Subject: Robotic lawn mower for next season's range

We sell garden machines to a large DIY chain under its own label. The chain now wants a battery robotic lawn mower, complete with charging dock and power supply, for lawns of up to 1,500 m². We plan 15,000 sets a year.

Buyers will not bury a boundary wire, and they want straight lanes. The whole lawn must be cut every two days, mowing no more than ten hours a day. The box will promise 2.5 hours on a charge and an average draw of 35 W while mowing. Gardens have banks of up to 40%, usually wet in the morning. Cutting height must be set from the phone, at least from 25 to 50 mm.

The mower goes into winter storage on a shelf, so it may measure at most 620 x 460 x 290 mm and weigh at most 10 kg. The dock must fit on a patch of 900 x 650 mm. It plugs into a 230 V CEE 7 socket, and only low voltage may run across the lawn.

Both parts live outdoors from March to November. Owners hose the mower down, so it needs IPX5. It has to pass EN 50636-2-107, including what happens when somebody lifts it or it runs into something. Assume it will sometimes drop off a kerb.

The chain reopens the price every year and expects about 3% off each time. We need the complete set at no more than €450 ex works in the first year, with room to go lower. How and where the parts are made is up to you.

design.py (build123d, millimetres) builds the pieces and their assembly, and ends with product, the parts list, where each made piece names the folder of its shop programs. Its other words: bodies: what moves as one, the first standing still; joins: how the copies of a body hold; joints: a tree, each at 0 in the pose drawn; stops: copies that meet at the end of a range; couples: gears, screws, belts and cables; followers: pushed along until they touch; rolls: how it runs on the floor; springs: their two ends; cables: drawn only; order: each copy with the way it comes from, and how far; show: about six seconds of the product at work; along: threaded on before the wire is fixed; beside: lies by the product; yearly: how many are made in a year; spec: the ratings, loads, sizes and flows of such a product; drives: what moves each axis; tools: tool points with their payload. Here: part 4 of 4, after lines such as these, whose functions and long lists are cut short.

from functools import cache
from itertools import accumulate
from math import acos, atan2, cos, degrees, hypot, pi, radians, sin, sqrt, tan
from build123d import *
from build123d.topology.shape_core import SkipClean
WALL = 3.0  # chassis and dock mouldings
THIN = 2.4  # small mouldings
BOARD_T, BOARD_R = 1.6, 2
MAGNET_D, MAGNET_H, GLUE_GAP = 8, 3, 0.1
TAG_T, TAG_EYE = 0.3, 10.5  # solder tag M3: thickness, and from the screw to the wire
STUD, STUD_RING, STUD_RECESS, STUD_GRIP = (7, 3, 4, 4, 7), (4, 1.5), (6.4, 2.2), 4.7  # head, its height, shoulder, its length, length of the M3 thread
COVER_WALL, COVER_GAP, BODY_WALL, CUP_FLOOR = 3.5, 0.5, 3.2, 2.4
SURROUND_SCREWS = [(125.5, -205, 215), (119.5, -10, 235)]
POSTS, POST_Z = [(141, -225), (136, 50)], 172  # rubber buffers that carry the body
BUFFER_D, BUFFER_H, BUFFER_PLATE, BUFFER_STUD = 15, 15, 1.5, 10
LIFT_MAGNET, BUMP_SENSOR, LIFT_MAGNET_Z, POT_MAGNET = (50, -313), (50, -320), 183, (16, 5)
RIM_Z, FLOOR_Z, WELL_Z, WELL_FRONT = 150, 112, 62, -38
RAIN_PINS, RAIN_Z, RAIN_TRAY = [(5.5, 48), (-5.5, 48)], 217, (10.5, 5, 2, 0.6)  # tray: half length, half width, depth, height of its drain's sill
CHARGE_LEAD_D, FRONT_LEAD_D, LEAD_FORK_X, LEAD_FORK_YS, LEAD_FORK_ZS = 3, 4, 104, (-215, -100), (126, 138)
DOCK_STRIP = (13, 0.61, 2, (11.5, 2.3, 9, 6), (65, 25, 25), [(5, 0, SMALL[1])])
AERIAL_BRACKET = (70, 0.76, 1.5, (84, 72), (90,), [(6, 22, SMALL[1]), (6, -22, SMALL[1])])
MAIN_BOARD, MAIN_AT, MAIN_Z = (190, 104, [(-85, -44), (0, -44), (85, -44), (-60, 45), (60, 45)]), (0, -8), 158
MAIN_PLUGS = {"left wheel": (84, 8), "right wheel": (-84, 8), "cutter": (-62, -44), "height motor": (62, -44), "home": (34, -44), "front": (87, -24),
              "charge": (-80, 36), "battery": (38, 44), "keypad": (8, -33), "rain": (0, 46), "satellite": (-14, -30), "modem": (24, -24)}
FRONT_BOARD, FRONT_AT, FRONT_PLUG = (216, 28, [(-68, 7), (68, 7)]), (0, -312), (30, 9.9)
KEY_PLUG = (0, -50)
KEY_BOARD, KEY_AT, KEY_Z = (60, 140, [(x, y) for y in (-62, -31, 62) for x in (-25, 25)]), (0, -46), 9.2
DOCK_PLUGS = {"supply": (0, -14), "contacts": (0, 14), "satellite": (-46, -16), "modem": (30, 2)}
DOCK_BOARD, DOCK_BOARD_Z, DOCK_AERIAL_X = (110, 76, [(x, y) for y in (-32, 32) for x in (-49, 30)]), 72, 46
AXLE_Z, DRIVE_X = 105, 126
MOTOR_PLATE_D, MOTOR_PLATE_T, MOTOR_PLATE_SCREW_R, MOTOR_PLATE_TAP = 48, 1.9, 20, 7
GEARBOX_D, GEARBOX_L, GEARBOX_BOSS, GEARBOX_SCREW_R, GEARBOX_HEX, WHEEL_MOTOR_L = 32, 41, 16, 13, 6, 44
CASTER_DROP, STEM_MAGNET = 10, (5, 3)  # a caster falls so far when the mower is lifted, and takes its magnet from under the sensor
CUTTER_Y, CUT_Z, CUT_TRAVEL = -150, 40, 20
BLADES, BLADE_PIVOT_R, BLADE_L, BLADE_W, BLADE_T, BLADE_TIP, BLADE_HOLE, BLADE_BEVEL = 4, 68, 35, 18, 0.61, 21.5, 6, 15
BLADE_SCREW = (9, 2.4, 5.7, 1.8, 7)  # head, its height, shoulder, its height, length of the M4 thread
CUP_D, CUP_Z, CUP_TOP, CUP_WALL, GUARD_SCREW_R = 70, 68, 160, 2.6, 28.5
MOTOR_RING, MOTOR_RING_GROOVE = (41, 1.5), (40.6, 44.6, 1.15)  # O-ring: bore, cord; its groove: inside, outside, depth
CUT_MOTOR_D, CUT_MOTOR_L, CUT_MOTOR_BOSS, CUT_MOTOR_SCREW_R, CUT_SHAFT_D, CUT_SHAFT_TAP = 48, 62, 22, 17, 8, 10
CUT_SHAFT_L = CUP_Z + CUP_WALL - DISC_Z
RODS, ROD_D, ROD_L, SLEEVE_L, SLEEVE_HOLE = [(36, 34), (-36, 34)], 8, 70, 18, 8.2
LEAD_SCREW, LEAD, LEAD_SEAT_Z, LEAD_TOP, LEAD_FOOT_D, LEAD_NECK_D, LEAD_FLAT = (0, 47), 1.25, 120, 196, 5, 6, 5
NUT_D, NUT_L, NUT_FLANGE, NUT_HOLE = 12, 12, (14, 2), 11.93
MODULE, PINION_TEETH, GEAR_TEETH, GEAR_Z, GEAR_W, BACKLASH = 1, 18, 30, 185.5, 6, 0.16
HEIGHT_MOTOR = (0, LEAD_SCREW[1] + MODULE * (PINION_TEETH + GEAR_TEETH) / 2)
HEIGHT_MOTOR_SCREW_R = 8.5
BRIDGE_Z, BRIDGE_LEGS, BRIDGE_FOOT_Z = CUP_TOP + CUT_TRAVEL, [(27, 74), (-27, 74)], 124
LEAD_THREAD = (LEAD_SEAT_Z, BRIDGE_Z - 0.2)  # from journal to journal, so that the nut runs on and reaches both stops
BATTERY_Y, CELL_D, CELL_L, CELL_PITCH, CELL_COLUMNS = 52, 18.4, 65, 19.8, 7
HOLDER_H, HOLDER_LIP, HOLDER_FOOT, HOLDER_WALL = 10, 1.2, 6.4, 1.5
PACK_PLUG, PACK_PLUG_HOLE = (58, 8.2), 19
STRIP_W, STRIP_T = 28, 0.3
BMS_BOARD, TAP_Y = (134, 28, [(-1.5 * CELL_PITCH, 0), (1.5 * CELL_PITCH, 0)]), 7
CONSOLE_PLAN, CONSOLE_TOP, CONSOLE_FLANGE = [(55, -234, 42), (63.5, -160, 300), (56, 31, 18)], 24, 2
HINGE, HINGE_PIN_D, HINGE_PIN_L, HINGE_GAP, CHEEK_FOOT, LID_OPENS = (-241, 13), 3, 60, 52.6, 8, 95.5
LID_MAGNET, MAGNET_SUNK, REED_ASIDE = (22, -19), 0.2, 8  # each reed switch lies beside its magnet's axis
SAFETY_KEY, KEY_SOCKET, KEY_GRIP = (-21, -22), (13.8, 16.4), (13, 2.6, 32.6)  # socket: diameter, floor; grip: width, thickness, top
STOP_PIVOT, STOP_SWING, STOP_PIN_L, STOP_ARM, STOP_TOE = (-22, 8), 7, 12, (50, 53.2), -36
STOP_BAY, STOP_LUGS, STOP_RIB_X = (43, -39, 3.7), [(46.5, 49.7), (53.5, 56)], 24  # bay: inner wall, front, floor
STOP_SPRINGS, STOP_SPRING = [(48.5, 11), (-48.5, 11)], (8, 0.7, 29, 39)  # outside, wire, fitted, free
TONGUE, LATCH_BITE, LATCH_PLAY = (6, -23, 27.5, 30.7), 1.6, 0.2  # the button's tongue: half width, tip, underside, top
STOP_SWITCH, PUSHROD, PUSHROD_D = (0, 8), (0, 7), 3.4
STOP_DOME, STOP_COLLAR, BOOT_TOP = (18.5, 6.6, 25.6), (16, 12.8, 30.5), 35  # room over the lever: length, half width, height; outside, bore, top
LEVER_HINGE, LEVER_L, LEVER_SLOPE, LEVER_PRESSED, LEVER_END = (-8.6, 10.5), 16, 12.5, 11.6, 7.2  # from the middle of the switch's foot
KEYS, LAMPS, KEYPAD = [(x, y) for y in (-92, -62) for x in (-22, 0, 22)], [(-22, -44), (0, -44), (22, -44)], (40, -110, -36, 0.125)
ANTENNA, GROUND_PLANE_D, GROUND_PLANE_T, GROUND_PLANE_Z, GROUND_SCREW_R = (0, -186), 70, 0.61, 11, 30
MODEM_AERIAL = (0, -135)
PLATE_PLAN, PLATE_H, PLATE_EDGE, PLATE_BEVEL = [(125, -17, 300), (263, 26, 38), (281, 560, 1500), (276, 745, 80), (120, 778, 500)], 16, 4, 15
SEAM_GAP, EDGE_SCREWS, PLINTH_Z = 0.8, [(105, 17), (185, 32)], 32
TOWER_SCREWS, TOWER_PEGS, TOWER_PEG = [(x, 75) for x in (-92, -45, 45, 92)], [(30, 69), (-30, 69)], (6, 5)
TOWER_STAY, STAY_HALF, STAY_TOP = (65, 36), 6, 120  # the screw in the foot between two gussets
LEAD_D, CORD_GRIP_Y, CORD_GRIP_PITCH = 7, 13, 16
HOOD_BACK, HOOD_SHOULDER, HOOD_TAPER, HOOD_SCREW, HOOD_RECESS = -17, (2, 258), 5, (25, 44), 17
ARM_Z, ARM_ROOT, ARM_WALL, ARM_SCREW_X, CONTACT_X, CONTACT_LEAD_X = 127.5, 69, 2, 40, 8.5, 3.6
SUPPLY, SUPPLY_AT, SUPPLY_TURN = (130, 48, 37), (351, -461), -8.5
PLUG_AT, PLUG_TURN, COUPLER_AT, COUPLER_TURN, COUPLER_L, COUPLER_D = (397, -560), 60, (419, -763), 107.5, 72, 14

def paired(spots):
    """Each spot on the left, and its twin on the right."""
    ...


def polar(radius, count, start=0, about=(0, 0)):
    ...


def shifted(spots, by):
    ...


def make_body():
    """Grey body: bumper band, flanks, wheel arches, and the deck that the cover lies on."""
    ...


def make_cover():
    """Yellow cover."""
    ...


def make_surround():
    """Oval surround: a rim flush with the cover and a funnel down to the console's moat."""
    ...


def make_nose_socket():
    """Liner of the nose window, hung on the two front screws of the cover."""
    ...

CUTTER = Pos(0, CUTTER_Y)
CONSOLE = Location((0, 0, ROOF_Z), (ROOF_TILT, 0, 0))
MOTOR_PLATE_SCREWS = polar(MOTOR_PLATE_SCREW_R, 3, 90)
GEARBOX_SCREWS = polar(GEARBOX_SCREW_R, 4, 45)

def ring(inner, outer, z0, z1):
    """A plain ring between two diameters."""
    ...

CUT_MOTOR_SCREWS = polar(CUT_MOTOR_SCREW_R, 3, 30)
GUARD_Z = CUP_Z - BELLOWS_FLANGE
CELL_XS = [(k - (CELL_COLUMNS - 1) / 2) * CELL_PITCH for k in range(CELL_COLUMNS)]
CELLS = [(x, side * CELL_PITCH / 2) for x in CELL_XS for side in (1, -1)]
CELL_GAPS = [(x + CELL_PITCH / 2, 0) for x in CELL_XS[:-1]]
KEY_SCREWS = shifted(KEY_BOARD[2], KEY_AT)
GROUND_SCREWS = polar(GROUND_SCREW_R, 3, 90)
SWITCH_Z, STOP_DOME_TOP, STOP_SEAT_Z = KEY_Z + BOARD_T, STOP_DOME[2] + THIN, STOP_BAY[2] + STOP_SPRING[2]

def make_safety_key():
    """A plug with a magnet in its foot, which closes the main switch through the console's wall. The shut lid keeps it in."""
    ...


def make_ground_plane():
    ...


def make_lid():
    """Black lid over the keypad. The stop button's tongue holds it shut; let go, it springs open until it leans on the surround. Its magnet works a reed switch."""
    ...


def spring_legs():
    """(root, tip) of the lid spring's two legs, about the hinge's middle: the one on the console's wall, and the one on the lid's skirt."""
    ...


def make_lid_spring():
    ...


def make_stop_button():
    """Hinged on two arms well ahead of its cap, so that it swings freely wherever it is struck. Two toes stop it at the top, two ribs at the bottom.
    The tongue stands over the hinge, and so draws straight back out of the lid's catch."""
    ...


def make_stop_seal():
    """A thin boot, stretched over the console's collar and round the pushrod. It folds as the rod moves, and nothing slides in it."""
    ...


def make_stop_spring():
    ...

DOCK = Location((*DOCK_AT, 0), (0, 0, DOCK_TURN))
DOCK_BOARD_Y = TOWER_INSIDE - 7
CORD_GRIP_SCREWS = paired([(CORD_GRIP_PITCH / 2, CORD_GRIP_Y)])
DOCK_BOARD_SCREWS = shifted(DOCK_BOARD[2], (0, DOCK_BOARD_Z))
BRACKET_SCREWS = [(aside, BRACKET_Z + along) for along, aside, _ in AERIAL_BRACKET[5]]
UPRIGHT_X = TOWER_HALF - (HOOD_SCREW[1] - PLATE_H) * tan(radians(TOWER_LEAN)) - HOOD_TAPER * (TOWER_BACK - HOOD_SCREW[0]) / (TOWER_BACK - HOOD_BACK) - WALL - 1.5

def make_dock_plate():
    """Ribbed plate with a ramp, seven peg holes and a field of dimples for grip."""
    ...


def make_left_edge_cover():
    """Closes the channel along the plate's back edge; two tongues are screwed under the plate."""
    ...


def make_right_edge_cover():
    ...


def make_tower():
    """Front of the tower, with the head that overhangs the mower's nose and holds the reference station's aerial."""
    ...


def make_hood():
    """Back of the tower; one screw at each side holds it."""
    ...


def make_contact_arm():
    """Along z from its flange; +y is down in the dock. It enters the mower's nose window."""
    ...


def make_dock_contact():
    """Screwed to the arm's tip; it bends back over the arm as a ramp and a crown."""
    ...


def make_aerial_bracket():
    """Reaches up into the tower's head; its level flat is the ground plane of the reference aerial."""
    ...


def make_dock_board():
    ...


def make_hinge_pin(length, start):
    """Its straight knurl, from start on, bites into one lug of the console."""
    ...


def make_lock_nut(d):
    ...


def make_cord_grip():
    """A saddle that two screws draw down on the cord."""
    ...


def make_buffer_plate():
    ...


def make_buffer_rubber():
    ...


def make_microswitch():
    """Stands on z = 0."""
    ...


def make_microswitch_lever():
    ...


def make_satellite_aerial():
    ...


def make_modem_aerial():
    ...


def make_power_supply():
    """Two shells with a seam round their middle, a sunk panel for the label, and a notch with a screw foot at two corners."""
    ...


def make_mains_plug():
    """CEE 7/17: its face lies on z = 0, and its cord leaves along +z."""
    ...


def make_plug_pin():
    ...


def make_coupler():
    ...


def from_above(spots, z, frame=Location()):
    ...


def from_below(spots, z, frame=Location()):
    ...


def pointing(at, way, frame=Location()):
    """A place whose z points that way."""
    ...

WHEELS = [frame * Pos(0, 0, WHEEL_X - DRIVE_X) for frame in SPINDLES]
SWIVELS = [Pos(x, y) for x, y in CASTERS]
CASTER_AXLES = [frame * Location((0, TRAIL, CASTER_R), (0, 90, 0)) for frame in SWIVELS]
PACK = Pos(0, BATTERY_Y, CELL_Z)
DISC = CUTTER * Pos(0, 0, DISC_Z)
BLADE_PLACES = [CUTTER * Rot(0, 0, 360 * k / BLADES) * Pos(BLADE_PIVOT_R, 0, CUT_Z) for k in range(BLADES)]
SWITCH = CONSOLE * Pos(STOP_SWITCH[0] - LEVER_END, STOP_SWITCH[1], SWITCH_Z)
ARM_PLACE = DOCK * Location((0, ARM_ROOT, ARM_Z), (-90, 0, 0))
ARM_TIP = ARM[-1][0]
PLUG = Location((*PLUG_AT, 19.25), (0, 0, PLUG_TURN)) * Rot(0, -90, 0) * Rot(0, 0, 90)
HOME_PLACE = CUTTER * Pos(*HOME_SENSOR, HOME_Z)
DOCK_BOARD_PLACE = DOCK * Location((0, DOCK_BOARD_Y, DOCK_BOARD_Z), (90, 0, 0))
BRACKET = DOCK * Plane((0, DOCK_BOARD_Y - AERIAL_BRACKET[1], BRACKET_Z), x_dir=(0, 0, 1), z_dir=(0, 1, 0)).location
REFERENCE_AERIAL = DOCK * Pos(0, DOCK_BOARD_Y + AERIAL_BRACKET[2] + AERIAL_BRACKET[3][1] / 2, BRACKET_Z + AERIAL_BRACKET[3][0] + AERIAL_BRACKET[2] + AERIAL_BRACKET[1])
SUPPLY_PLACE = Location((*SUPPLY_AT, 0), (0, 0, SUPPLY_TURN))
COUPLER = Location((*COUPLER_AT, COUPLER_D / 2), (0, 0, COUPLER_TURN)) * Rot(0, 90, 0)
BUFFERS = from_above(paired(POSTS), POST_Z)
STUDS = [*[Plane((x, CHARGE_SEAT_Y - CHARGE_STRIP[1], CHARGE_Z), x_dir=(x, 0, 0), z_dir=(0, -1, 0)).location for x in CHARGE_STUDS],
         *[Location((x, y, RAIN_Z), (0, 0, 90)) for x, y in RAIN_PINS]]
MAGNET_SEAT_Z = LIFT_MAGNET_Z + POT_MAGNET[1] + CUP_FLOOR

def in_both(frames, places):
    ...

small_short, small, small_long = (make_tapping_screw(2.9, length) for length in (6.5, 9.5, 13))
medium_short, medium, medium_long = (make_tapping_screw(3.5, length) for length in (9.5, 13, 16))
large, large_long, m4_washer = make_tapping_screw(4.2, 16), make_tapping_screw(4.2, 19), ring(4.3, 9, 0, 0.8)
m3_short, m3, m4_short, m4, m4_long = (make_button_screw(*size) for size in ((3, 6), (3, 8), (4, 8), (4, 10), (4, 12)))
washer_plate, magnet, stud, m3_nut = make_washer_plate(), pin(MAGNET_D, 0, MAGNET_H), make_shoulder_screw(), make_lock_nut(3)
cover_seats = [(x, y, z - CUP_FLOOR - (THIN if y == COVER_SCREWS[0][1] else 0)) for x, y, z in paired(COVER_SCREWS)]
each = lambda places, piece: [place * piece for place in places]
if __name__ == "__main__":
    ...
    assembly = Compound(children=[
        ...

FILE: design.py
        *each(from_below(KEY_SCREWS, KEY_Z, CONSOLE), small),  # Keypad screw
        SWITCH * make_microswitch(),  # Stop switch-1
        SWITCH * make_microswitch_lever(),  # Stop switch lever-1
        CONSOLE * Pos(*ANTENNA, GROUND_PLANE_Z) * make_ground_plane(),  # Ground plane-1
        *each(from_below(shifted(GROUND_SCREWS, ANTENNA), GROUND_PLANE_Z, CONSOLE), small_short),  # Ground plane screw
        *each([CONSOLE * Pos(*ANTENNA, GROUND_PLANE_Z + GROUND_PLANE_T), REFERENCE_AERIAL], make_satellite_aerial()),  # Satellite aerial
        *each([CONSOLE * Pos(*MODEM_AERIAL, CONSOLE_TOP - THIN - 0.5), DOCK_BOARD_PLACE * Location((DOCK_AERIAL_X, 0, BOARD_T), (0, 0, 90))], make_modem_aerial()),  # Modem aerial
        CONSOLE * make_lid(),  # Lid-1
        pointing((-HINGE_PIN_L / 2, *HINGE), (1, 0, 0), CONSOLE) * make_hinge_pin(HINGE_PIN_L, HINGE_PIN_L / 2 + HINGE_GAP / 2 - 4),  # Hinge pin-1
        CONSOLE * Pos(0, *HINGE) * make_lid_spring(),  # Lid spring-1
        CONSOLE * Pos(*LID_MAGNET, CONSOLE_TOP + MAGNET_SUNK) * magnet,  # Lid magnet-1
        CONSOLE * Pos(*SAFETY_KEY) * make_safety_key(),  # Safety key-1
        CONSOLE * Pos(*SAFETY_KEY, KEY_SOCKET[1]) * magnet,  # Key magnet-1
        CONSOLE * make_stop_button(),  # Stop button-1
        CONSOLE * Pos(*PUSHROD) * make_stop_seal(),  # Stop seal-1
        *each(from_above(STOP_SPRINGS, STOP_BAY[2], CONSOLE), make_stop_spring()),  # Stop spring
        *each([pointing((side * (STOP_LUGS[0][0] - 0.5), *STOP_PIVOT), (side, 0, 0), CONSOLE) for side in (1, -1)], make_hinge_pin(STOP_PIN_L, STOP_PIN_L - 4.2)),  # Stop pin

        Location() * make_body(),  # Body-1
        Location() * make_cover(),  # Cover-1
        Location() * make_surround(),  # Surround-1
        Location() * make_nose_socket(),  # Nose socket-1
        *each([Location(at, (180, 0, 0)) for at in cover_seats], medium),  # Cover screw
        *each([Location((x, y, z - CUP_FLOOR), (180, 0, 0)) for x, y, z in paired(SURROUND_SCREWS)], small),  # Surround screw
        *each(from_above(paired([LIFT_MAGNET]), LIFT_MAGNET_Z), ring(4, POT_MAGNET[0], 0, POT_MAGNET[1])),  # Lift magnet
        *each(from_above(paired([LIFT_MAGNET]), MAGNET_SEAT_Z), m4_washer),  # Magnet washer
        *each(from_above(paired([LIFT_MAGNET]), MAGNET_SEAT_Z + 0.8), m4_short),  # Magnet screw
        *each(in_both(BUFFERS, [Location(), Location((0, 0, BUFFER_H), (180, 0, 0))]), make_buffer_plate()),  # Buffer plate
        *each(BUFFERS, make_buffer_rubber()),  # Buffer rubber
        *each(from_above(paired(POSTS), POST_Z + BUFFER_H + CUP_FLOOR) + from_below(paired(POSTS), POST_Z - CUP_FLOOR), make_lock_nut(4)),  # Buffer nut

        DOCK * make_dock_plate(),  # Dock plate-1
        DOCK * make_left_edge_cover(),  # Left edge cover-1
        DOCK * make_right_edge_cover(),  # Right edge cover-1
        *each(from_below(paired(EDGE_SCREWS), 4, DOCK), small),  # Edge cover screw
        DOCK * make_tower(),  # Tower-1
        *each(from_below(TOWER_SCREWS, PLATE_H - WALL, DOCK) + from_above(paired([TOWER_STAY]), PLATE_H + WALL, DOCK), medium),  # Tower screw
        DOCK * Pos(0, CORD_GRIP_Y, PLATE_H) * make_cord_grip(),  # Cord grip-1
        *each(from_above(CORD_GRIP_SCREWS, PLATE_H + 2, DOCK), small),  # Cord grip screw
        DOCK * make_hood(),  # Hood-1
        *each([pointing((side * (UPRIGHT_X + 1.6), *HOOD_SCREW), (side, 0, 0), DOCK) for side in (1, -1)], medium_long),  # Hood screw
        ARM_PLACE * make_contact_arm(),  # Contact arm-1
        *each(from_below([(ARM_SCREW_X, 0), (-ARM_SCREW_X, 0)], -THIN, ARM_PLACE), medium_short),  # Arm screw
        *each([ARM_PLACE * Location((x, DOCK_STRIP[5][0][0], ARM_TIP + DOCK_STRIP[1]), (0, 180, 0)) * Rot(0, 0, -90) for x in (CONTACT_X, -CONTACT_X)], make_dock_contact()),  # Dock contact
        *each(from_above(paired([(CONTACT_X, 0)]), ARM_TIP + DOCK_STRIP[1], ARM_PLACE), small_short),  # Contact screw
        BRACKET * make_aerial_bracket(),  # Aerial bracket-1
        *each([pointing((x, DOCK_BOARD_Y - AERIAL_BRACKET[1], z), (0, -1, 0), DOCK) for x, z in BRACKET_SCREWS], small_short),  # Bracket screw
        DOCK_BOARD_PLACE * make_dock_board(),  # Dock board-1
        *each([pointing((x, DOCK_BOARD_Y - BOARD_T, z), (0, -1, 0), DOCK) for x, z in DOCK_BOARD_SCREWS], small),  # Dock board screw
        SUPPLY_PLACE * make_power_supply(),  # Power supply-1
        COUPLER * make_coupler(),  # Coupler-1
        PLUG * make_mains_plug(),  # Mains plug-1
        *each([PLUG * Pos(x, 0) for x in (-9.5, 9.5)], make_plug_pin()),  # Plug pin
    ])


# ======== Product


def copies(name, first=1, last=None):
    """Copy names: copies("Cell", 14) gives all fourteen, copies("Cell", 3, 4) the third and fourth."""
    return [f"{name}-{k}" for k in (range(1, first + 1) if last is None else range(first, last + 1))]


def share(name, count, k):
    """The k-th lot of count copies."""
    return copies(name, count * (k - 1) + 1, count * k)


def spot(frame, x=0, y=0, z=0):
    return [round(v, 2) for v in (frame * Pos(x, y, z)).position]


def way(frame, x=0, y=0, z=1):
    return [round(v, 5) for v in (frame * Pos(x, y, z)).position - frame.position]


def put(names, direction=None, travel=None):
    return {"put": [names] if isinstance(names, str) else names, **({"from": list(direction), "travel": travel} if direction else {})}


def thread(d, pitch, start, end, male=False):
    return {"male": male, "d": d, "pitch": pitch, "from": list(start), "to": list(end)}


def tapped_holes(d, pitch, spots, z0, z1):
    return [thread(d, pitch, (x, y, z0), (x, y, z1)) for x, y in spots]


def made(name, material, finish=None, **words):
    return {name: {"folder": name.lower().replace(" ", "_"), "material": material, "finish": finish or material, **words}}


def bought(what, *names, **words):
    return {name: {"bought": what, **words} for name in names}


UP, DOWN, LEFT, RIGHT, FORE, AFT = (0, 0, 1), (0, 0, -1), (1, 0, 0), (-1, 0, 0), (0, -1, 0), (0, 1, 0)
ABOVE_CONSOLE, BELOW_CONSOLE, DOCK_FRONT, DOCK_BACK = way(CONSOLE), way(CONSOLE, z=-1), way(DOCK, 0, 1, 0), way(DOCK, 0, -1, 0)
BLACK, GREY, DOCK_GREY = "#17181a plastic", "#55585e plastic", "#5d6064 plastic"
WHEEL_MOTOR = "brushless planetary gear motor 32 mm, 24 V 25 W, 169:1, 35 rpm, 4.5 N m, with Hall sensors"
CUTTING_MOTOR = "brushless motor 48 mm, 24 V 60 W, 2850 rpm, 0.2 N m, sealed bearings, with Hall sensors"
LIFT_MOTOR = "planetary gear motor 22 mm, 12 V 2 W, 90 rpm, 0.1 N m, with pulse counter"
SEALED_6001 = "sealed ball bearing 6001-2RS, 12 x 28 x 8"
BUFFER = "rubber buffer mount 15 x 15 M4, two studs 10 mm"
MICROSWITCH = "lever microswitch with board pins, 19.8 x 6.4 x 10.2, 5 A"
MAINS_PLUG = "moulded contour plug CEE 7/17, 250 V 10 A, on a 2 x 1 mm2 cord"

PIECES = {
    **made("Lower chassis", "PP-GF30", BLACK), **made("Upper chassis", "PP-GF30", BLACK), **made("Chassis seal", "silicone", "grey rubber"),
    **made("Charging plate", "stainless spring steel 301", "stainless steel", flexible=True), **made("Vent cap", "PP-GF30", BLACK),
    **made("Main board", "FR4", "green"), **made("Hall board", "FR4", "green"), **made("Keypad board", "FR4", "green"),
    **made("Protection board", "FR4", "green"), **made("Dock board", "FR4", "green"), **made("Front sensor board", "FR4", "green"),
    **made("Flange housing", "aluminium A380", threads=tapped_holes(3, 0.5, MOTOR_PLATE_SCREWS, 0, MOTOR_PLATE_TAP)),
    **made("Drive gasket", "foam", "black rubber"), **made("Motor plate", "galvanised steel DX51D", "zinc steel"),
    **made("Wheel shaft", "stainless steel 303"), **made("Wheel hub", "sintered stainless steel", "stainless steel"),
    **made("Drive wheel", "PP", BLACK), **made("Tyre", "TPE", "black rubber"), **made("Hub cap", "PP", BLACK), **made("Washer plate", "stainless steel 304"),
    **made("Caster stem", "stainless steel 304"), **made("Caster fork", "PA6-GF30", BLACK), **made("Caster wheel", "PA6", BLACK), **made("Caster axle", "stainless steel 304"),
    **made("Motor cup", "PA6-GF30", BLACK), **made("Bridge", "PA6-GF30", BLACK),
    **made("Height nut", "brass C360", "brass", threads=tapped_holes(8, LEAD, [(0, 0)], -NUT_FLANGE[1], NUT_L)),
    **made("Height screw", "stainless steel 304", threads=[thread(8, LEAD, *[(0, 0, z) for z in LEAD_THREAD], True)]),
    **made("Height gear", "acetal (POM)", "white plastic"), **made("Height pinion", "PA6", "#d9d2bd plastic"),
    **made("Bellows", "rubber EPDM", "black rubber"), **made("Clamp ring", "PP-GF30", BLACK), **made("Guard", "PP", BLACK),
    **made("Disc hub", "aluminium 6061-T6"), **made("Cutting disc", "PA6-GF30", BLACK), **made("Blade", "stainless steel 420"),
    **made("Blade screw", "stainless steel 304", threads=[thread(4, 0.7, (0, 0, BLADE_SCREW[3] + 0.7), (0, 0, BLADE_SCREW[3] + BLADE_SCREW[4]), True)]),
    **made("Cell holder", "PC-ABS V0", BLACK), **made("Pole ring", "PC V0", "white plastic"), **made("Link strip", "steel DC01", "nickel"), **made("End strip", "steel DC01", "nickel"),
    **made("Battery cover", "PP-GF30", BLACK), **made("Battery gasket", "foam", "black rubber"), **made("Battery pad", "foam", "black rubber"),
    **made("Console", "ASA", "#26272a plastic"), **made("Console gasket", "foam", "black rubber"), **made("Keypad film", "PET", "clear"),
    **made("Ground plane", "galvanised steel DX51D", "zinc steel"), **made("Lid", "ASA", "#0b0b0d plastic"), **made("Stop button", "ASA", "#e3262f plastic"),
    **made("Stop spring", "stainless steel 304"), **made("Lid spring", "stainless spring steel 301", "stainless steel"), **made("Stop seal", "silicone", "grey rubber"),
    **made("Safety key", "ASA", "#e3262f plastic"), **made("Aerial bracket", "galvanised steel DX51D", "zinc steel"),
    **made("Body", "PP", GREY), **made("Cover", "ASA", "#ffb400 plastic"), **made("Surround", "ASA", GREY), **made("Nose socket", "PC-ABS", BLACK),
    **made("Dock plate", "PP", DOCK_GREY), **made("Left edge cover", "PP", DOCK_GREY), **made("Right edge cover", "PP", DOCK_GREY),
    **made("Tower", "PP", DOCK_GREY), **made("Hood", "PP", DOCK_GREY), **made("Contact arm", "ASA", DOCK_GREY), **made("Dock contact", "brass C260", "brass"),

    # Machine screws come with a patch of thread locker, which their names leave out
    **bought("TAPPING 2.9x6.5", "Ground plane screw", "Contact screw", "Bracket screw"),
    **bought("TAPPING 2.9x9.5", "Main board screw", "Front board screw", "Hall board screw", "Protection board screw", "Keypad screw", "Surround screw", "Edge cover screw", "Dock board screw", "Cord grip screw"),
    **bought("TAPPING 2.9x13", "Clamp ring screw", "Guard screw", "Vent screw"), **bought("TAPPING 3.5x9.5", "Bridge screw", "Arm screw"),
    **bought("TAPPING 3.5x13", "Battery cover screw", "Console screw", "Cover screw", "Tower screw"), **bought("TAPPING 3.5x16", "Hood screw"),
    **bought("TAPPING 4.2x16", "Flange screw"), **bought("TAPPING 4.2x19", "Chassis screw"), **bought("ISO7380 M2.5x6", "Height motor screw"), **bought("ISO7380 M3x6", "Gearbox screw"),
    **bought("ISO7380 M3x8", "Motor plate screw"), **bought("ISO7380 M4x8", "Magnet screw"), **bought("ISO7380 M4x10", "Cutting motor screw", "Disc screw"),
    **bought("ISO7380 M4x12", "Wheel screw"), **bought("ISO7380 M5x14", "Shaft screw"), **bought("ISO4026 M4x5", "Set screw"),
    **bought("ISO7089 M4", "Cutting motor washer", "Magnet washer"), **bought("INSERT M4x8", "Blade insert"), **bought("DIN6799 5", "Axle clip", "Gear clip"),
    **bought(f"ISO2338 {ROD_D}x{ROD_L}", "Guide rod", finish="stainless steel"), **bought("ISO10511 M4", "Buffer nut"), **bought("ORING {}x{}".format(*MOTOR_RING), "Motor seal"),
    **bought("shoulder screw 4 x 4, M3, stainless steel", "Charging screw", "Rain electrode", material="stainless steel", finish="stainless steel", grams=1.6,
             threads=[thread(3, 0.5, (0, 0, -STUD[3]), (0, 0, -STUD[3] - STUD[4]), True)]),
    **bought("ORING {}x{}".format(*STUD_RING), "Stud seal"), **bought("ISO10511 M3", "Rain nut", "Charging nut"),
    **bought(f"knurled hinge pin {HINGE_PIN_D} x {STOP_PIN_L}, stainless steel", "Stop pin", material="stainless steel", finish="stainless steel", grams=0.66),
    **bought(f"knurled hinge pin {HINGE_PIN_D} x {HINGE_PIN_L}, stainless steel", "Hinge pin", material="stainless steel", finish="stainless steel", grams=3.3),
    **bought("solder tag M3, straight", "Solder tag", material="brass, tinned", finish="tinned", grams=0.105),
    **bought("soft end cap for 16 mm, 31 high", "Caster cap", material="rubber", finish="black rubber", grams=3.3),
    **bought(SEALED_6001, "Wheel bearing outer ring", material="bearing steel", finish="steel", grams=14), **bought(SEALED_6001, "Wheel bearing inner ring", material="bearing steel", finish="steel", grams=7),
    **bought("flanged plain bush 8 x 10 x 7.5, flange 15, plastic", "Caster bush", material="filled pa6 with solid lubricant", finish="dark grey plastic", grams=0.45),
    **bought(f"MAGNET {MAGNET_D}x{MAGNET_H}", "Home magnet", "Lid magnet", "Key magnet"), **bought("MAGNET {}x{}".format(*STEM_MAGNET), "Stem magnet"),
    **bought("neodymium pot magnet 16 x 5, tapped M4", "Lift magnet", material="steel", finish="nickel", grams=7, threads=tapped_holes(4, 0.7, [(0, 0)], POT_MAGNET[1], 0)),
    **bought("light pipe 2.9 x 11", "Light pipe", material="PC", finish="clear", grams=0.09),
    **bought("saddle cord grip for a 7 mm cord, holes 16 apart", "Cord grip", material="PA6", finish="white plastic", grams=0.6),
    **bought("lithium-ion cell 18650 in a nickel-plated steel can, 3.6 V 2.5 Ah", "Cell", material="steel", finish="nickel", grams=46),
    **bought("rotary shaft seal 12 x 22 x 7, type A, nbr", "Shaft seal", material="rubber", finish="black rubber", grams=4.1),
    **bought("bore circlip DIN 472 28 x 1.2, groove 29.4 x 1.3", "Bore circlip", material="spring steel", finish="blackened spring steel", grams=1.8),
    **bought("shaft circlip DIN 471 8 x 0.8, groove 7.6 x 0.9", "Stem circlip", material="spring steel", finish="blackened spring steel", grams=0.24, flexible=True),
    **bought("self-adhesive ePTFE vent membrane, 15 mm", "Vent membrane", material="PTFE", finish="white plastic", grams=0.1),
    **bought(BUFFER, "Buffer plate", material="zinc steel", finish="zinc steel", grams=2.9, threads=[thread(4, 0.7, (0, 0, 0), (0, 0, -BUFFER_STUD), True)]),
    **bought(BUFFER, "Buffer rubber", material="rubber, 55 shore a", finish="black rubber", grams=2.4, flexible=True),
    **bought(WHEEL_MOTOR, "Wheel gearmotor", material="steel", finish="steel", grams=413, threads=tapped_holes(3, 0.5, GEARBOX_SCREWS, 0, -6)),
    **bought(WHEEL_MOTOR, "Wheel gearmotor shaft", material="steel", finish="steel", grams=7),
    **bought(CUTTING_MOTOR, "Cutting motor", material="aluminium", finish="aluminium", grams=464, threads=tapped_holes(4, 0.7, CUT_MOTOR_SCREWS, 0, -8)),
    **bought(CUTTING_MOTOR, "Cutting motor shaft", material="steel", finish="steel", grams=16, threads=tapped_holes(4, 0.7, [(0, 0)], CUT_SHAFT_L, CUT_SHAFT_L - CUT_SHAFT_TAP)),
    **bought(LIFT_MOTOR, "Height gearmotor", material="steel", finish="steel", grams=80, threads=tapped_holes(2.5, 0.45, polar(HEIGHT_MOTOR_SCREW_R, 4, 45), 0, -4)),
    **bought(LIFT_MOTOR, "Height gearmotor shaft", material="steel", finish="steel", grams=2),
    **bought(MICROSWITCH, "Stop switch", material="pbt", finish="black plastic", grams=1.3),
    **bought(MICROSWITCH, "Stop switch lever", material="stainless steel 301", finish="stainless steel", grams=0.15),
    **bought("active L1/L2 GNSS patch antenna 36 x 36 x 8, 3.3 V 15 mA, self-adhesive", "Satellite aerial", material="ceramic", finish="#c9b48a paint", grams=30),
    **bought("self-adhesive 4G antenna 70 x 15", "Modem aerial", material="polyimide", finish="black plastic", grams=1),
    **bought("outdoor power supply, class II, 230 V to 30 V 2 A 60 W, constant current, IP67, with fuse, switch-off and leads", "Power supply", material="PC", finish="#7d858c plastic", grams=420),
    **bought("inline two-pole connector, plug and socket, 30 V 5 A, IP67", "Coupler", material="PA6", finish="black plastic", grams=18),
    **bought(MAINS_PLUG, "Mains plug", material="pvc", finish="black plastic", grams=155),  # its grams include the cord
    **bought(MAINS_PLUG, "Plug pin", material="brass, nickel plated", finish="nickel", grams=2.9),
}

SIDES = [(1, "left", LEFT, RIGHT), (2, "right", RIGHT, LEFT)]
BODIES = {
    "chassis": ["Lower chassis-1"],  # with the shell, which floats on its buffers, and the dock, which stays on the lawn
    **{f"{side} wheel": [*[f"{name}-{k}" for name in ("Wheel gearmotor shaft", "Wheel shaft", "Wheel hub", "Drive wheel", "Tyre", "Washer plate", "Shaft screw", "Hub cap")],
                         *share("Wheel bearing inner ring", 2, k), *share("Wheel screw", 3, k)] for k, side, *_ in SIDES},
    **{f"{side} fork": [f"{name}-{k}" for name in ("Caster stem", "Stem magnet", "Stem circlip", "Caster fork", "Caster axle", "Axle clip")] for k, side, *_ in SIDES},
    **{f"{side} caster": [f"Caster wheel-{k}"] for k, side, *_ in SIDES},
    "carriage": ["Motor cup-1", "Height nut-1", "Home magnet-1", "Motor seal-1", "Cutting motor-1", "Guard-1", *copies("Cutting motor washer", 3), *copies("Cutting motor screw", 3), *copies("Guard screw", 6)],
    "disc": ["Cutting motor shaft-1", "Disc hub-1", "Set screw-1", "Cutting disc-1", "Washer plate-3", *copies("Disc screw", 4), *copies("Blade insert", BLADES), *copies("Blade screw", BLADES)],
    **{f"blade {k}": [f"Blade-{k}"] for k in range(1, BLADES + 1)},
    "height screw": ["Height screw-1", "Height gear-1", "Gear clip-1"], "height pinion": ["Height gearmotor shaft-1", "Height pinion-1"],
    "lid": ["Lid-1", "Lid magnet-1"], "stop button": ["Stop button-1"], "switch lever": ["Stop switch lever-1"], "key": ["Safety key-1", "Key magnet-1"],
}


def pairs(ones, others, how):
    return [[one, other, how] for one, other in zip(ones, others * len(ones) if len(others) == 1 else others)]


def column(k):
    return share("Cell", 2, k)


STRIP_COLUMNS = {"Link strip-1": (2, 3), "Link strip-2": (4, 5), "Link strip-3": (6, 7), "Link strip-4": (6, 5), "Link strip-5": (4, 3), "Link strip-6": (2, 1), "End strip-1": (1,), "End strip-2": (7,)}
JOINS = [
    *pairs(copies("Caster bush", 4), ["Lower chassis-1"], "press"), *pairs(copies("Caster cap", 2), ["Lower chassis-1"], "press"),
    *pairs(copies("Shaft seal", 2), copies("Flange housing", 2), "press"), *pairs(copies("Caster stem", 2), copies("Caster fork", 2), "press"),
    *[join for k, *_ in SIDES for join in pairs(share("Wheel bearing inner ring", 2, k), [f"Wheel shaft-{k}"], "press")],
    *pairs(copies("Stem magnet", 2), copies("Caster stem", 2), "glue"),  # north pole up
    *pairs(copies("Tyre", 2), copies("Drive wheel", 2), "overmould"), *pairs(copies("Hub cap", 2), copies("Drive wheel", 2), "snap"),
    *pairs(copies("Axle clip", 2), copies("Caster axle", 2), "snap"), *pairs(copies("Stem circlip", 2), copies("Caster stem", 2), "snap"),
    *pairs(copies("Bore circlip", 2), copies("Flange housing", 2), "snap"),
    ["Height nut-1", "Motor cup-1", "press"], ["Home magnet-1", "Motor cup-1", "glue"],
    *pairs(copies("Blade insert", BLADES), ["Cutting disc-1"], "press"),  # melted in
    ["Gear clip-1", "Height screw-1", "snap"], ["Height pinion-1", "Height gearmotor shaft-1", "press"],
    *[join for holder in copies("Cell holder", 2) for join in pairs(copies("Cell", len(CELLS)), [holder], "glue")],
    *[[strip, cell, "weld"] for strip, columns in STRIP_COLUMNS.items() for k in columns for cell in column(k)],  # resistance spot welds
    ["Keypad film-1", "Console-1", "glue"], ["Modem aerial-1", "Console-1", "glue"], ["Satellite aerial-1", "Ground plane-1", "glue"],
    ["Stop switch-1", "Keypad board-1", "solder"], ["Lid magnet-1", "Lid-1", "glue"], ["Key magnet-1", "Safety key-1", "glue"],
    *pairs(["Hinge pin-1", *copies("Stop pin", 2), "Stop seal-1"], ["Console-1"], "press"), ["Modem aerial-2", "Dock board-1", "glue"], ["Satellite aerial-2", "Aerial bracket-1", "glue"],
    *pairs(copies("Light pipe", len(LAMPS)), ["Console-1"], "glue"),
]


def joint(name, kind, on, moves, at, axis, **words):
    return {"name": name, "type": kind, "on": on, "moves": moves, "at": list(at), "axis": list(axis), **words}


JOINTS = [
    *[joint(f"{side} drive", "hinge", "chassis", f"{side} wheel", spot(WHEELS[k - 1]), LEFT) for k, side, *_ in SIDES],
    *[joint(f"{side} swivel", "turn-slide", "chassis", f"{side} fork", spot(SWIVELS[k - 1], z=FLOOR_Z), UP, range=[-CASTER_DROP, 0], holds_by="load", lifted=True) for k, side, *_ in SIDES],
    *[joint(f"{side} caster roll", "hinge", f"{side} fork", f"{side} caster", spot(CASTER_AXLES[k - 1]), LEFT) for k, side, *_ in SIDES],
    joint("cutting height", "slide", "chassis", "carriage", spot(CUTTER, z=CUP_TOP), UP, range=[-CUT_TRAVEL, CUT_TRAVEL]),
    joint("height screw", "hinge", "chassis", "height screw", spot(CUTTER, *LEAD_SCREW, BRIDGE_Z), UP),
    joint("height motor", "hinge", "chassis", "height pinion", spot(CUTTER, *HEIGHT_MOTOR, BRIDGE_Z), UP),
    joint("cutting disc", "hinge", "carriage", "disc", spot(DISC), UP),
    *[joint(f"blade pivot {k}", "hinge", "disc", f"blade {k}", spot(place), UP) for k, place in enumerate(BLADE_PLACES, 1)],
    joint("lid", "hinge", "chassis", "lid", spot(CONSOLE, 0, *HINGE), LEFT, range=[0, LID_OPENS], after={"stop": STOP_SWING}, holds_by=["Lid-1", "Stop button-1"]),
    joint("safety key", "slide", "chassis", "key", spot(CONSOLE, *SAFETY_KEY, CONSOLE_TOP), ABOVE_CONSOLE, range=[0, 15], after={"stop": STOP_SWING, "lid": LID_OPENS}, comes_out=True),
    joint("stop", "hinge", "chassis", "stop button", spot(CONSOLE, 0, *STOP_PIVOT), RIGHT, range=[0, STOP_SWING]),
    joint("stop switch", "hinge", "chassis", "switch lever", spot(SWITCH, LEVER_HINGE[0], 0, LEVER_HINGE[1]), way(CONSOLE, 0, 1, 0), range=[0, 10.5]),
]


def drive_steps(k, out, back):
    return [
        {"group": f"spindle {k}", "steps": [put(f"Wheel shaft-{k}"), *[put([f"Wheel bearing {part} ring-{n}" for part in ("outer", "inner")], side, 45) for n, side in ((2 * k - 1, back), (2 * k, out))]]},
        {"group": f"gearmotor {k}", "steps": [put([f"Wheel gearmotor-{k}", f"Wheel gearmotor shaft-{k}"]), put(f"Motor plate-{k}", out, 25), put(share("Gearbox screw", 4, k), out, 20)]},
        {"group": f"drive {k}", "steps": [put(f"Flange housing-{k}"), put(f"Shaft seal-{k}", back, 50), put(f"@spindle {k}", back, 65), put(f"Bore circlip-{k}", back, 15),
                                          put(f"@gearmotor {k}", back, 25), put(share("Motor plate screw", 3, k), back, 20), put(f"Drive gasket-{k}", back, 105)]},
        put(f"@drive {k}", out, 115), put(share("Flange screw", 3, k), out, 25)]


def caster_steps(k):
    return [
        put(f"Caster bush-{2 * k - 1}", DOWN, 20), put(f"Caster bush-{2 * k}", UP, 30),
        {"group": f"caster {k}", "steps": [put(f"Caster fork-{k}"), put(f"Caster stem-{k}", UP, 25), put(f"Stem magnet-{k}", UP, 10), put(f"Caster wheel-{k}", (0, 1, 0), 60),
                                           put(f"Caster axle-{k}", RIGHT, 45), put(f"Axle clip-{k}", UP, 12)]},
        put(f"@caster {k}", DOWN, 65), put(f"Stem circlip-{k}", UP, 30), put(f"Caster cap-{k}", UP, 40)]


def wheel_steps(k, out):
    return [{"group": f"wheel {k}", "steps": [put(f"Drive wheel-{k}"), {**put(f"Tyre-{k}"), "in_place": "poured"}]}, put(f"Wheel hub-{k}", out, 20), put(f"@wheel {k}", out, 45), put(f"Washer plate-{k}", out, 15),
            put([*share("Wheel screw", 3, k), f"Shaft screw-{k}"], out, 25), put(f"Hub cap-{k}", out, 20)]


ORDER = [
    put("Lower chassis-1"), put(copies("Stud seal", 2), FORE, 60), put(copies("Charging plate", 2), FORE, 60), put(copies("Charging screw", 2), FORE, 60),
    put(copies("Solder tag", 2), AFT, 15), put(copies("Charging nut", 2), AFT, 15),
    *caster_steps(1), *caster_steps(2), *[step for k, _, out, back in SIDES for step in drive_steps(k, out, back)],
    put(copies("Guide rod", 2), UP, 45),
    {"group": "carriage", "steps": [put("Motor cup-1"), put("Height nut-1", DOWN, 20), put("Home magnet-1", UP, 10), put("Motor seal-1", UP, 95), put(["Cutting motor-1", "Cutting motor shaft-1"], UP, 120),
                                    put(copies("Cutting motor washer", 3), DOWN, 15), put(copies("Cutting motor screw", 3), DOWN, 25), put("Height screw-1", UP, 50)]},
    put("@carriage", UP, 145),
    {"group": "bridge", "steps": [put("Bridge-1"), put(["Height gearmotor-1", "Height gearmotor shaft-1"], DOWN, 70), put(copies("Height motor screw", 4), UP, 20),
                                  put("Height pinion-1", UP, 15), put("Hall board-1", UP, 15), put(copies("Hall board screw", 2), UP, 15)]},
    put("@bridge", UP, 75), put(copies("Bridge screw", 2), UP, 80), put("Height gear-1", UP, 15), put("Gear clip-1", RIGHT, 12),
    put("Bellows-1", DOWN, 70), put("Clamp ring-1", DOWN, 70), put(copies("Clamp ring screw", 6), DOWN, 25), put("Disc hub-1", DOWN, 30), put("Set screw-1", RIGHT, 15),
    put("Guard-1", DOWN, 30), put(copies("Guard screw", 6), DOWN, 40),
    {"group": "disc", "steps": [put("Cutting disc-1"), put(copies("Blade insert", BLADES), DOWN, 15), put(copies("Blade", BLADES), DOWN, 10), put(copies("Blade screw", BLADES), DOWN, 15)]},
    put("@disc", DOWN, 25), put("Washer plate-3", DOWN, 10), put(copies("Disc screw", 4), DOWN, 20),
    put(["Main board-1", "Front sensor board-1"], UP, 40), put([*copies("Main board screw", 5), *copies("Front board screw", 2)], UP, 20), put("Chassis seal-1", UP, 50),
    {"group": "keypad", "steps": [put("Keypad board-1"), put(["Stop switch-1", "Stop switch lever-1"], ABOVE_CONSOLE, 10)]},
    {"group": "aerial", "steps": [put("Ground plane-1"), put("Satellite aerial-1", ABOVE_CONSOLE, 10)]},
    {"group": "lid", "steps": [put("Lid-1"), put("Lid magnet-1", BELOW_CONSOLE, 15)]},
    {"group": "key", "steps": [put("Safety key-1"), put("Key magnet-1", BELOW_CONSOLE, 10)]},

    {"group": "console", "steps": [
        put("Console-1"), put([*copies("Light pipe", len(LAMPS)), "Stop seal-1"], ABOVE_CONSOLE, 15), put(["Keypad film-1", *copies("Stop spring", 2)], ABOVE_CONSOLE, 25),
        put("Modem aerial-1", BELOW_CONSOLE, 25), put("@aerial", BELOW_CONSOLE, 25), put(copies("Ground plane screw", 3), BELOW_CONSOLE, 20),
        put("@keypad", BELOW_CONSOLE, 25), put(copies("Keypad screw", 6), BELOW_CONSOLE, 20), put("@key", ABOVE_CONSOLE, 15),
        put("Stop button-1", ABOVE_CONSOLE, 35), put("Stop pin-1", LEFT, 20), put("Stop pin-2", RIGHT, 20),
        put("Lid spring-1", ABOVE_CONSOLE, 20), {**put("@lid"), "path": [way(CONSOLE, 0, -LATCH_BITE - 0.4, 0), way(CONSOLE, z=35)]}, put("Hinge pin-1", LEFT, 75)]},
    {"group": "top", "steps": [
        put("Upper chassis-1"), put(["Vent membrane-1", *copies("Stud seal", 3, 4)], UP, 20),
        put(copies("Rain electrode", 2), UP, 20), put(copies("Solder tag", 3, 4), DOWN, 15), put(copies("Rain nut", 2), DOWN, 15),
        put("Vent cap-1", UP, 10), put(copies("Vent screw", 2), UP, 15), put("Console gasket-1", ABOVE_CONSOLE, 20), put("@console", ABOVE_CONSOLE, 30), put(copies("Console screw", 6), BELOW_CONSOLE, 30)]},
    put("@top", UP, 60), put(copies("Chassis screw", 14), UP, 25),
    {"group": "battery", "steps": [
        put("Cell holder-1"), put([name for k in range(2, CELL_COLUMNS + 1, 2) for name in share("Pole ring", 2, k)], UP, 20), put(copies("Cell", len(CELLS)), UP, 20),
        put([name for k in range(1, CELL_COLUMNS + 1, 2) for name in share("Pole ring", 2, k)], UP, 10), put("Cell holder-2", UP, 20), put([*copies("Link strip", 3), "End strip-1"], DOWN, 12),
        put([*copies("Link strip", 4, 6), "End strip-2"], UP, 12), put("Protection board-1", UP, 10), put(copies("Protection board screw", 2), UP, 12)]},
    put("@battery", DOWN, 90), {"group": "battery cover", "steps": [put("Battery cover-1"), put(["Battery gasket-1", "Battery pad-1"], UP, 15)]},
    put("@battery cover", DOWN, 20), put(copies("Battery cover screw", 8), DOWN, 20),
    *[step for k, _, out, _ in SIDES for step in wheel_steps(k, out)],
    {"group": "shell", "steps": [
        put("Body-1"), put(copies("Lift magnet", 2), DOWN, 150), put(copies("Magnet washer", 2), UP, 30), put(copies("Magnet screw", 2), UP, 30),
        *[put([f"Buffer rubber-{k}", *share("Buffer plate", 2, k)], DOWN, 150) for k in range(1, 5)], put(copies("Buffer nut", 4), UP, 70),
        put("Cover-1", UP, 150), put("Surround-1", UP, 65), put(copies("Surround screw", 4), DOWN, 30), put("Nose socket-1", (0, 1, 0), 60), put(copies("Cover screw", 10), DOWN, 30)]},
    put("@shell", UP, 230), put(copies("Buffer nut", 5, 8), DOWN, 35),
    {"group": "tower", "steps": [
        put("Tower-1"), put("Contact arm-1", DOCK_BACK, 140), put(copies("Arm screw", 2), DOCK_BACK, 20), put(copies("Dock contact", 2), DOCK_FRONT, 30), put(copies("Contact screw", 2), DOCK_FRONT, 15),
        put("Dock board-1", DOCK_BACK, 45), put(copies("Dock board screw", 4), DOCK_BACK, 20), put("Modem aerial-2", DOCK_BACK, 45),
        {"group": "reference", "steps": [put("Aerial bracket-1"), put("Satellite aerial-2", UP, 10)]}, put("@reference", DOCK_BACK, 115), put(copies("Bracket screw", 2), DOCK_BACK, 20)]},
    {"group": "dock", "steps": [
        put("Dock plate-1"), put(["Left edge cover-1", "Right edge cover-1"], DOWN, 40), put(copies("Edge cover screw", 4), DOWN, 20), put("@tower", UP, 50), put(copies("Tower screw", 4), DOWN, 30),
        put(copies("Tower screw", 5, 6), UP, 25), put("Cord grip-1", UP, 25), put(copies("Cord grip screw", 2), UP, 25), put("Hood-1", UP, 275), put("Hood screw-1", way(DOCK, 1, 0, 0), 25), put("Hood screw-2", way(DOCK, -1, 0, 0), 25)]},
    put("@dock", UP, 50), put(["Power supply-1", "Coupler-1"], UP, 50), put(["Mains plug-1", *copies("Plug pin", 2)], UP, 50),
]


def cable(d, *points, finish="black rubber"):
    """A lead through points of the chassis; a point that moves is given as (body, point)."""
    return {"d": d, "finish": finish, "through": [[p[0], list(p[1])] if isinstance(p[0], str) else ["chassis", list(p)] for p in points]}


def into(plug, aside=0):
    """The last two points of a lead that comes down into a plug of the main board."""
    (x, y), = shifted([MAIN_PLUGS[plug]], MAIN_AT)
    return [(x + aside, y, MAIN_Z + 14), (x + aside, y, MAIN_Z + BOARD_T)]


def to_side(side, *points):
    return [(side * x, y, z) for x, y, z in points]


def through_forks(side, height):
    """A lead's points in the two forks at one side of the floor, at a height over their slots' ends."""
    return [(side * LEAD_FORK_X, y + step, LEAD_FORK_ZS[0] + height) for y in LEAD_FORK_YS for step in (-6, 6)]


def in_frame(frame, *points):
    return [spot(frame, *point) for point in points]


def up_through(x, radius, z):
    """A wire that bends up under the pack and rises between its cells to the protection board."""
    return [(x - radius, 0, z - radius), (x - 0.3 * radius, 0, z - 0.7 * radius), (x, 0, z), (x, 0, z + 4), (x, 0, 30), (x, 0, BMS_Z)]


MOTOR_END = DRIVE_X - MOTOR_PLATE_T - GEARBOX_L - WHEEL_MOTOR_L
BMS_Z = CELL_L + HOLDER_FOOT
LOW_VOLTAGE_LEAD = [
    (554, -459, 8), (568, -523, 4), (565, -579, 4), (550, -640, 8), (518, -690, 11), (463, -723, 7), (416, -728, 15), (365, -710, 7), (324, -673, 4), (285, -621, 4), (233, -578, 4),
    (171, -566, 4), (123, -589, 4), (104, -640, 4), (128, -693, 4), (177, -728, 4), (243, -734, 4), (310, -711, 11), (362, -668, 11), (414, -633, 5), (467, -634, 6), (527, -671, 18),
    (555, -712, 11), (560, -765, 4), (532, -815, 4), (492, -853, 4), (441, -870, 4), (384, -858, 4), (342, -820, 4), (325, -765, 4), (331, -709, 4), (364, -660, 4), (410, -617, 4),
    (432, -557, 4), (445, -491, 4), (425, -439, 6), (355, -408, 6), (287, -403, 4), (233, -430, 4), (210, -491, 4), (238, -550, 4), (297, -595, 4), (350, -628, 4), (423, -610, 4),
    (483, -615, 4), (531, -646, 4), (558, -689, 4), (564, -743, 4), (564, -792, 8), (542, -827, 8), (505, -845, 11), (457, -832, 5)]
SUPPLY_LEAD = [(406, -700, 8), (436, -652, 11), (478, -599, 11), (486, -546, 6), (474, -500, 12)]
MAINS_LEAD = [
    (244, -458, 14), (231, -490, 10), (236, -535, 10), (262, -586, 11), (298, -631, 11), (342, -650, 11), (393, -640, 12), (428, -596, 24), (414, -552, 46), (357, -517, 30), (280, -502, 16),
    (245, -520, 18), (224, -576, 20), (209, -630, 16), (227, -671, 8), (287, -703, 12), (346, -712, 18), (381, -696, 12), (414, -649, 18), (430, -595, 34), (410, -562, 54), (342, -536, 24),
    (268, -542, 14), (218, -572, 13), (210, -632, 8), (234, -670, 6), (286, -682, 10), (332, -664, 18)]

# Rails. Mains 230 V -> inline supply, 30 V 2 A -> coupler -> dock board, 3 A fuse. From it: 3.8 V 2 A and 3.3 V (reference receiver, modem, controller), and a switch to the two contacts,
# which is on only while a mower's 10 k sense resistor or its current is found. Contacts -> charging plates -> charge switch on the main board -> fuse -> pack; the dock also feeds the mower's 3.3 V, so a flat pack is charged.
# Battery 25.2 V 5 Ah, 10 A through the protection board, which needs no host -> main board, 10 A fuse -> main switch, a FET that is on only while the safety key's magnet closes its reed switch (keypad lead).
# From it: 12 V 1 A (height motor), 3.8 V 3 A (modem), 3.3 V 1 A (controller, receiver, sensors). The pack's lead also carries its thermistor.
# Wheel motors, 25 W and 3 A peak each: an integrated three-phase bridge each. Cutting motor, 60 W, limited to 7.5 A: a gate driver and six FETs. One lead each for phases and Hall sensors.
# Height motor, limited to 0.16 A so that it may stall at an end: H bridge, one lead with its pulse counter. Home sensor: an analogue input and a lead. Rain electrodes: an input, two wires.
# Two bump sensors under the body's magnets and two lift sensors over the casters' stems: analogue inputs, the front lead. Keys, lamps, stop switch and both reed switches: keypad lead.
# The stop switch's break contact, the open lid, both casters dropped or a reset clear a latch on the main board. Without the controller it shorts the windings of cutter and wheels and turns off the 12 V, until it is set anew.
# Aerials: two coaxial leads in the mower, two in the dock, which sends its corrections over 4G. The leads of the battery and of the upper chassis lie in loops, so that either comes away far enough to be unplugged.
CABLES = [
    *[cable(5, *to_side(s, (MOTOR_END, 0, AXLE_Z), (24, -5, 108), (16, -20, 120), (30, -30, 136), (65, -24, 141), (98, -12, 144), (112, -4, 158), (114, 0, 173), (109.5, 0, 183.5),
                        (99, 0, 188), (88.5, 0, 183.5)), *into(f"{side} wheel"))
      for s, side in ((1, "left"), (-1, "right"))],
    cable(5, *[("carriage", spot(CUTTER, *p)) for p in ((0, -10, CUP_Z + CUP_WALL + CUT_MOTOR_L), (-3, -10, 150), (-18, -10, 165), (-42, -10, 167))],
          (-72, -160, 160), (-92, -135, 156), (-88, -105, 170), (-76, -82, 188), (-65, -62, 187), *into("cutter")),
    cable(3, spot(CUTTER, 8, HEIGHT_MOTOR[1] + 7.5, 131), (18, -60, 133), (42, -56, 138), (64, -68, 146), (72, -76, 164), (69, -70, 180), (64, -59, 182), *into("height motor")),
    cable(3, spot(HOME_PLACE, 0, 6, 3), spot(HOME_PLACE, 0, 16, 4), (35, -64, 192), (34, -54, 184), *into("home")),
    cable(FRONT_LEAD_D, *in_frame(Pos(*FRONT_AT, MAIN_Z), (*FRONT_PLUG, BOARD_T + 2.4), (FRONT_PLUG[0], 26, BOARD_T + 2.4)), (52, -266, 150), (92, -246, 134),
          *through_forks(1, FRONT_LEAD_D / 2), (104, -76, 144), (99, -60, 176), (90, -42, 185), *into("front")),
    *[cable(CHARGE_LEAD_D, spot(STUDS[k], TAG_EYE, 0, -STUD_GRIP - TAG_T), spot(STUDS[k], TAG_EYE, 0, -STUD_GRIP - 10), *way_back,
            *through_forks(-1, CHARGE_LEAD_D * (1.5 - k)), (-109 + 2 * s, -66, 146), (-108 + 2 * s, -40, 172), (-100 + 2 * s, -16, 191), (-86 + 2 * s, 16, 191), *into("charge", 2 * s), finish=colour)
      for k, s, way_back, colour in ((0, 1, [(4, -310, 138), (-46, -268, 135), (-90, -244, 133)], "red rubber"), (1, -1, [(-30, -308, 135), (-56, -278, 131), (-94, -250, 129)], "black rubber"))],
    cable(5, *in_frame(PACK, (*PACK_PLUG, BMS_Z + BOARD_T), (*PACK_PLUG, BMS_Z + 20), (*PACK_PLUG, BMS_Z + 34)),
          (65, 66, 190), (83, 73, 197), (102, 65, 198), (106, 44, 198), (90, 29, 198), (64, 30, 196), (45, 34, 188), *into("battery")),
    cable(2, *in_frame(PACK, (CELL_XS[-1], 0, CELL_L + STRIP_T), (CELL_XS[-1], 0, BMS_Z)), finish="red rubber"),
    cable(2, *in_frame(PACK, (CELL_XS[0], 0, -1.3), *up_through(CELL_GAPS[0][0], 6, 4))),
    *[cable(1, *in_frame(PACK, (x, TAP_Y, CELL_L + STRIP_T), (x, TAP_Y, BMS_Z))) for x, _ in CELL_GAPS[::2]],
    *[cable(1, *in_frame(PACK, (x - 11, 0, -0.9), *up_through(x, 4, 3))) for x, _ in (CELL_GAPS[k] for k in (2, 3, 5))],
    cable(4, *in_frame(CONSOLE, (*KEY_PLUG, KEY_Z), (*KEY_PLUG, -5)), (-3, -44, 190), (-11, -30, 183), (-19, -10, 181), (-12, 11, 181), (10, 16, 183), (24, 0, 187), (21, -20, 190), (12, -35, 185), *into("keypad")),
    cable(1.8, *in_frame(CONSOLE, (*ANTENNA, GROUND_PLANE_Z + GROUND_PLANE_T), (0, -184, 6), (-3, -170, 3), (-6, -100, 3), (-6, -66, 3), (-6, -54, -3)),
          (-12, -48, 195), (-34, -38, 193), (-54, -16, 193), (-48, 8, 193), (-30, 2, 193), (-26, -20, 191), (-17, -34, 184), *into("satellite")),
    cable(1.8, *in_frame(CONSOLE, (20, MODEM_AERIAL[1], CONSOLE_TOP - THIN - 0.5), (19, -131, 12), (15, -118, 3.5), (8, -90, 3), (6, -63, 3), (6, -52, -3)),
          (14, -45, 196), (40, -39, 194), (62, -20, 193), (56, 4, 193), (39, 2, 193), (33, -16, 189), (26, -29, 182), *into("modem")),
    *[cable(1.5, (x, y + TAG_EYE, RAIN_Z - STUD_GRIP - TAG_T), (x - 2, y + 15, 202), (-30, 74 + x / 4, 197), (-60 - x / 4, 62, 194), (-48, 42 - x / 4, 190), (-12 + x / 2, 38 - x / 4, 184), *into("rain", x / 6.4)) for x, y in RAIN_PINS],
    *[cable(2, *in_frame(DOCK, (s * 2, DOCK_BOARD_Y - BOARD_T, DOCK_BOARD_Z + DOCK_PLUGS["contacts"][1]), (s * 2, 54, 89), (s * 3, 44, 106),
                         *[(s * CONTACT_LEAD_X, y, ARM_Z - sag) for y, sag in ((52, 3), (70, 0), (100, 0), (170, 0), (ARM_ROOT + ARM_TIP, 0))]), finish=colour)
      for s, colour in ((1, "red rubber"), (-1, "black rubber"))],
    cable(1.8, spot(REFERENCE_AERIAL, 0, -18, 2), *in_frame(DOCK, (-6, 74, 253), (-22, 52, 240), (-36, 32, 195), (-42, 27, 140), (-46, 34, 62), (-46, 44, 44), (-46, 55, 50)),
          *in_frame(DOCK_BOARD_PLACE, (*DOCK_PLUGS["satellite"], BOARD_T + 6), (*DOCK_PLUGS["satellite"], BOARD_T))),
    cable(1.8, *in_frame(DOCK_BOARD_PLACE, (DOCK_AERIAL_X, 2, BOARD_T + 0.5), (DOCK_AERIAL_X, 2, 8), (DOCK_AERIAL_X - 8, 2, 15), (*DOCK_PLUGS["modem"], 8), (*DOCK_PLUGS["modem"], BOARD_T))),
    cable(LEAD_D, *in_frame(DOCK, (0, DOCK_BOARD_Y - BOARD_T, DOCK_BOARD_Z + DOCK_PLUGS["supply"][1]), (0, 55, 53.5), (0, 44, 39), (0, 33, 24.5), (0, 22, 20), (0, CORD_GRIP_Y, PLATE_H + LEAD_D / 2),
                            (0, -6, 20), (2, -24, 20)), *LOW_VOLTAGE_LEAD,
          *in_frame(COUPLER, (0, 0, -COUPLER_L / 2 - 14), (0, 0, -COUPLER_L / 2))),
    cable(LEAD_D, spot(COUPLER, 0, 0, COUPLER_L / 2), *SUPPLY_LEAD, *in_frame(SUPPLY_PLACE, (SUPPLY[0] / 2 + 34, -2, SUPPLY[2] / 2), (SUPPLY[0] / 2 + 16, 0, SUPPLY[2] / 2))),
    cable(6.7, spot(SUPPLY_PLACE, -SUPPLY[0] / 2 - 16, 0, SUPPLY[2] / 2), *MAINS_LEAD, spot(PLUG, z=84), spot(PLUG, z=62)),
]

product = {
    "name": "Robotic lawn mower with dock",
    "yearly": 15000,
    "pieces": PIECES,
    "bodies": BODIES,
    "joins": JOINS,
    "joints": JOINTS,
    "stops": [{"joint": "cutting height", "at": CUT_TRAVEL, "between": ["Motor cup-1", "Bridge-1"]}, {"joint": "cutting height", "at": -CUT_TRAVEL, "between": ["Motor cup-1", "Lower chassis-1"]},
              {"joint": "lid", "at": 0, "between": ["Lid-1", "Console-1"]}, {"joint": "lid", "at": LID_OPENS, "between": ["Lid-1", "Surround-1"]},
              *[{"joint": "stop", "at": at, "between": ["Stop button-1", "Console-1"]} for at in (0, STOP_SWING)], {"joint": "safety key", "at": 0, "between": ["Safety key-1", "Console-1"]},
              *[{"joint": f"{side} swivel.slide", "at": at, "between": [f"{name}-{k}", f"Caster bush-{bush}"]}
                for k, side, *_ in SIDES for at, name, bush in ((0, "Caster stem", 2 * k - 1), (-CASTER_DROP, "Stem circlip", 2 * k))]],
    "couples": [{"follows": "height screw", "drive": "cutting height", "ratio": -360 / LEAD, "between": ["Height screw-1", "Height nut-1"]},
                {"follows": "height motor", "drive": "height screw", "ratio": -GEAR_TEETH / PINION_TEETH, "between": ["Height pinion-1", "Height gear-1"]}],
    "followers": [{"joint": "stop switch", "between": ["Stop switch lever-1", "Stop button-1"], "toward": -1}],
    "springs": [{"copy": "Bellows-1", "from": ["chassis", spot(CUTTER, z=FLOOR_Z)], "to": ["carriage", spot(CUTTER, z=GUARD_Z)]},  # a boot that only stretches
                {"copy": "Stop seal-1", "from": ["chassis", spot(CONSOLE, *PUSHROD, STOP_DOME_TOP)], "to": ["stop button", spot(CONSOLE, *PUSHROD, BOOT_TOP)]},  # a boot that only folds
                {"copy": "Lid spring-1", **{end: [body, spot(CONSOLE * Pos(0, *HINGE), *tip)] for end, body, (_, tip) in zip(("from", "to"), ("chassis", "lid"), spring_legs())}},
                *[{"copy": f"Stop spring-{k}", "from": ["chassis", spot(CONSOLE, *at, STOP_BAY[2])], "to": ["stop button", spot(CONSOLE, *at, STOP_SEAT_Z)]}
                  for k, at in enumerate(STOP_SPRINGS, 1)]],
    "drives": [*[{"joint": f"{side} drive", "by": [f"Wheel gearmotor-{k}", f"Wheel gearmotor shaft-{k}"], "rated": 4.5, "peak": 6.5, "speed": 210, "brake": False} for k, side, *_ in SIDES],
               {"joint": "cutting disc", "by": ["Cutting motor-1", "Cutting motor shaft-1"], "rated": 0.2, "peak": 0.45, "speed": 17100, "brake": False},
               {"joint": "cutting height", "by": ["Height gearmotor-1", "Height gearmotor shaft-1"], "rated": 100, "peak": 110, "speed": 1.1, "brake": False}],
    "tools": [{"on": "Cutting disc-1", "at": spot(CUTTER, z=CUT_Z), "payload_kg": 0}],
    "rolls": {"along": list(FORE), "wheels": [*[[f"{side} drive", f"Tyre-{k}"] for k, side, *_ in SIDES], *[[f"{side} caster roll", f"Caster wheel-{k}"] for k, side, *_ in SIDES]]},
    "beside": [f"{name}-1" for name in ("Dock plate", "Power supply", "Coupler", "Mains plug")],
    "cables": CABLES,
    "order": ORDER,
    "show": [{"move": {"cutting height": CUT_TRAVEL}, "seconds": 0.5}, {"move": {"cutting height": -15, "cutting disc": 720}, "seconds": 0.8},
             {"move": {"roll": 450, "cutting disc": 3600}, "seconds": 1.8, "steady": True},
             {"move": {"roll": 350, "cutting disc": 4320, "left swivel.turn": 180, "right swivel.turn": -180}, "seconds": 0.6},
             {"move": {"roll": 0, "cutting disc": 5760, "cutting height": 0}, "seconds": 1.2}, {"move": {"stop": STOP_SWING}, "seconds": 0.3},
             {"move": {"lid": LID_OPENS}, "seconds": 0.5}, {"move": {"stop": 0, "safety key": 15}, "seconds": 0.5}],
    "spec": {"grams": 9300, "volts": 25.2, "watts": 35, "ip": 45, "run_hours": 2.5},
}
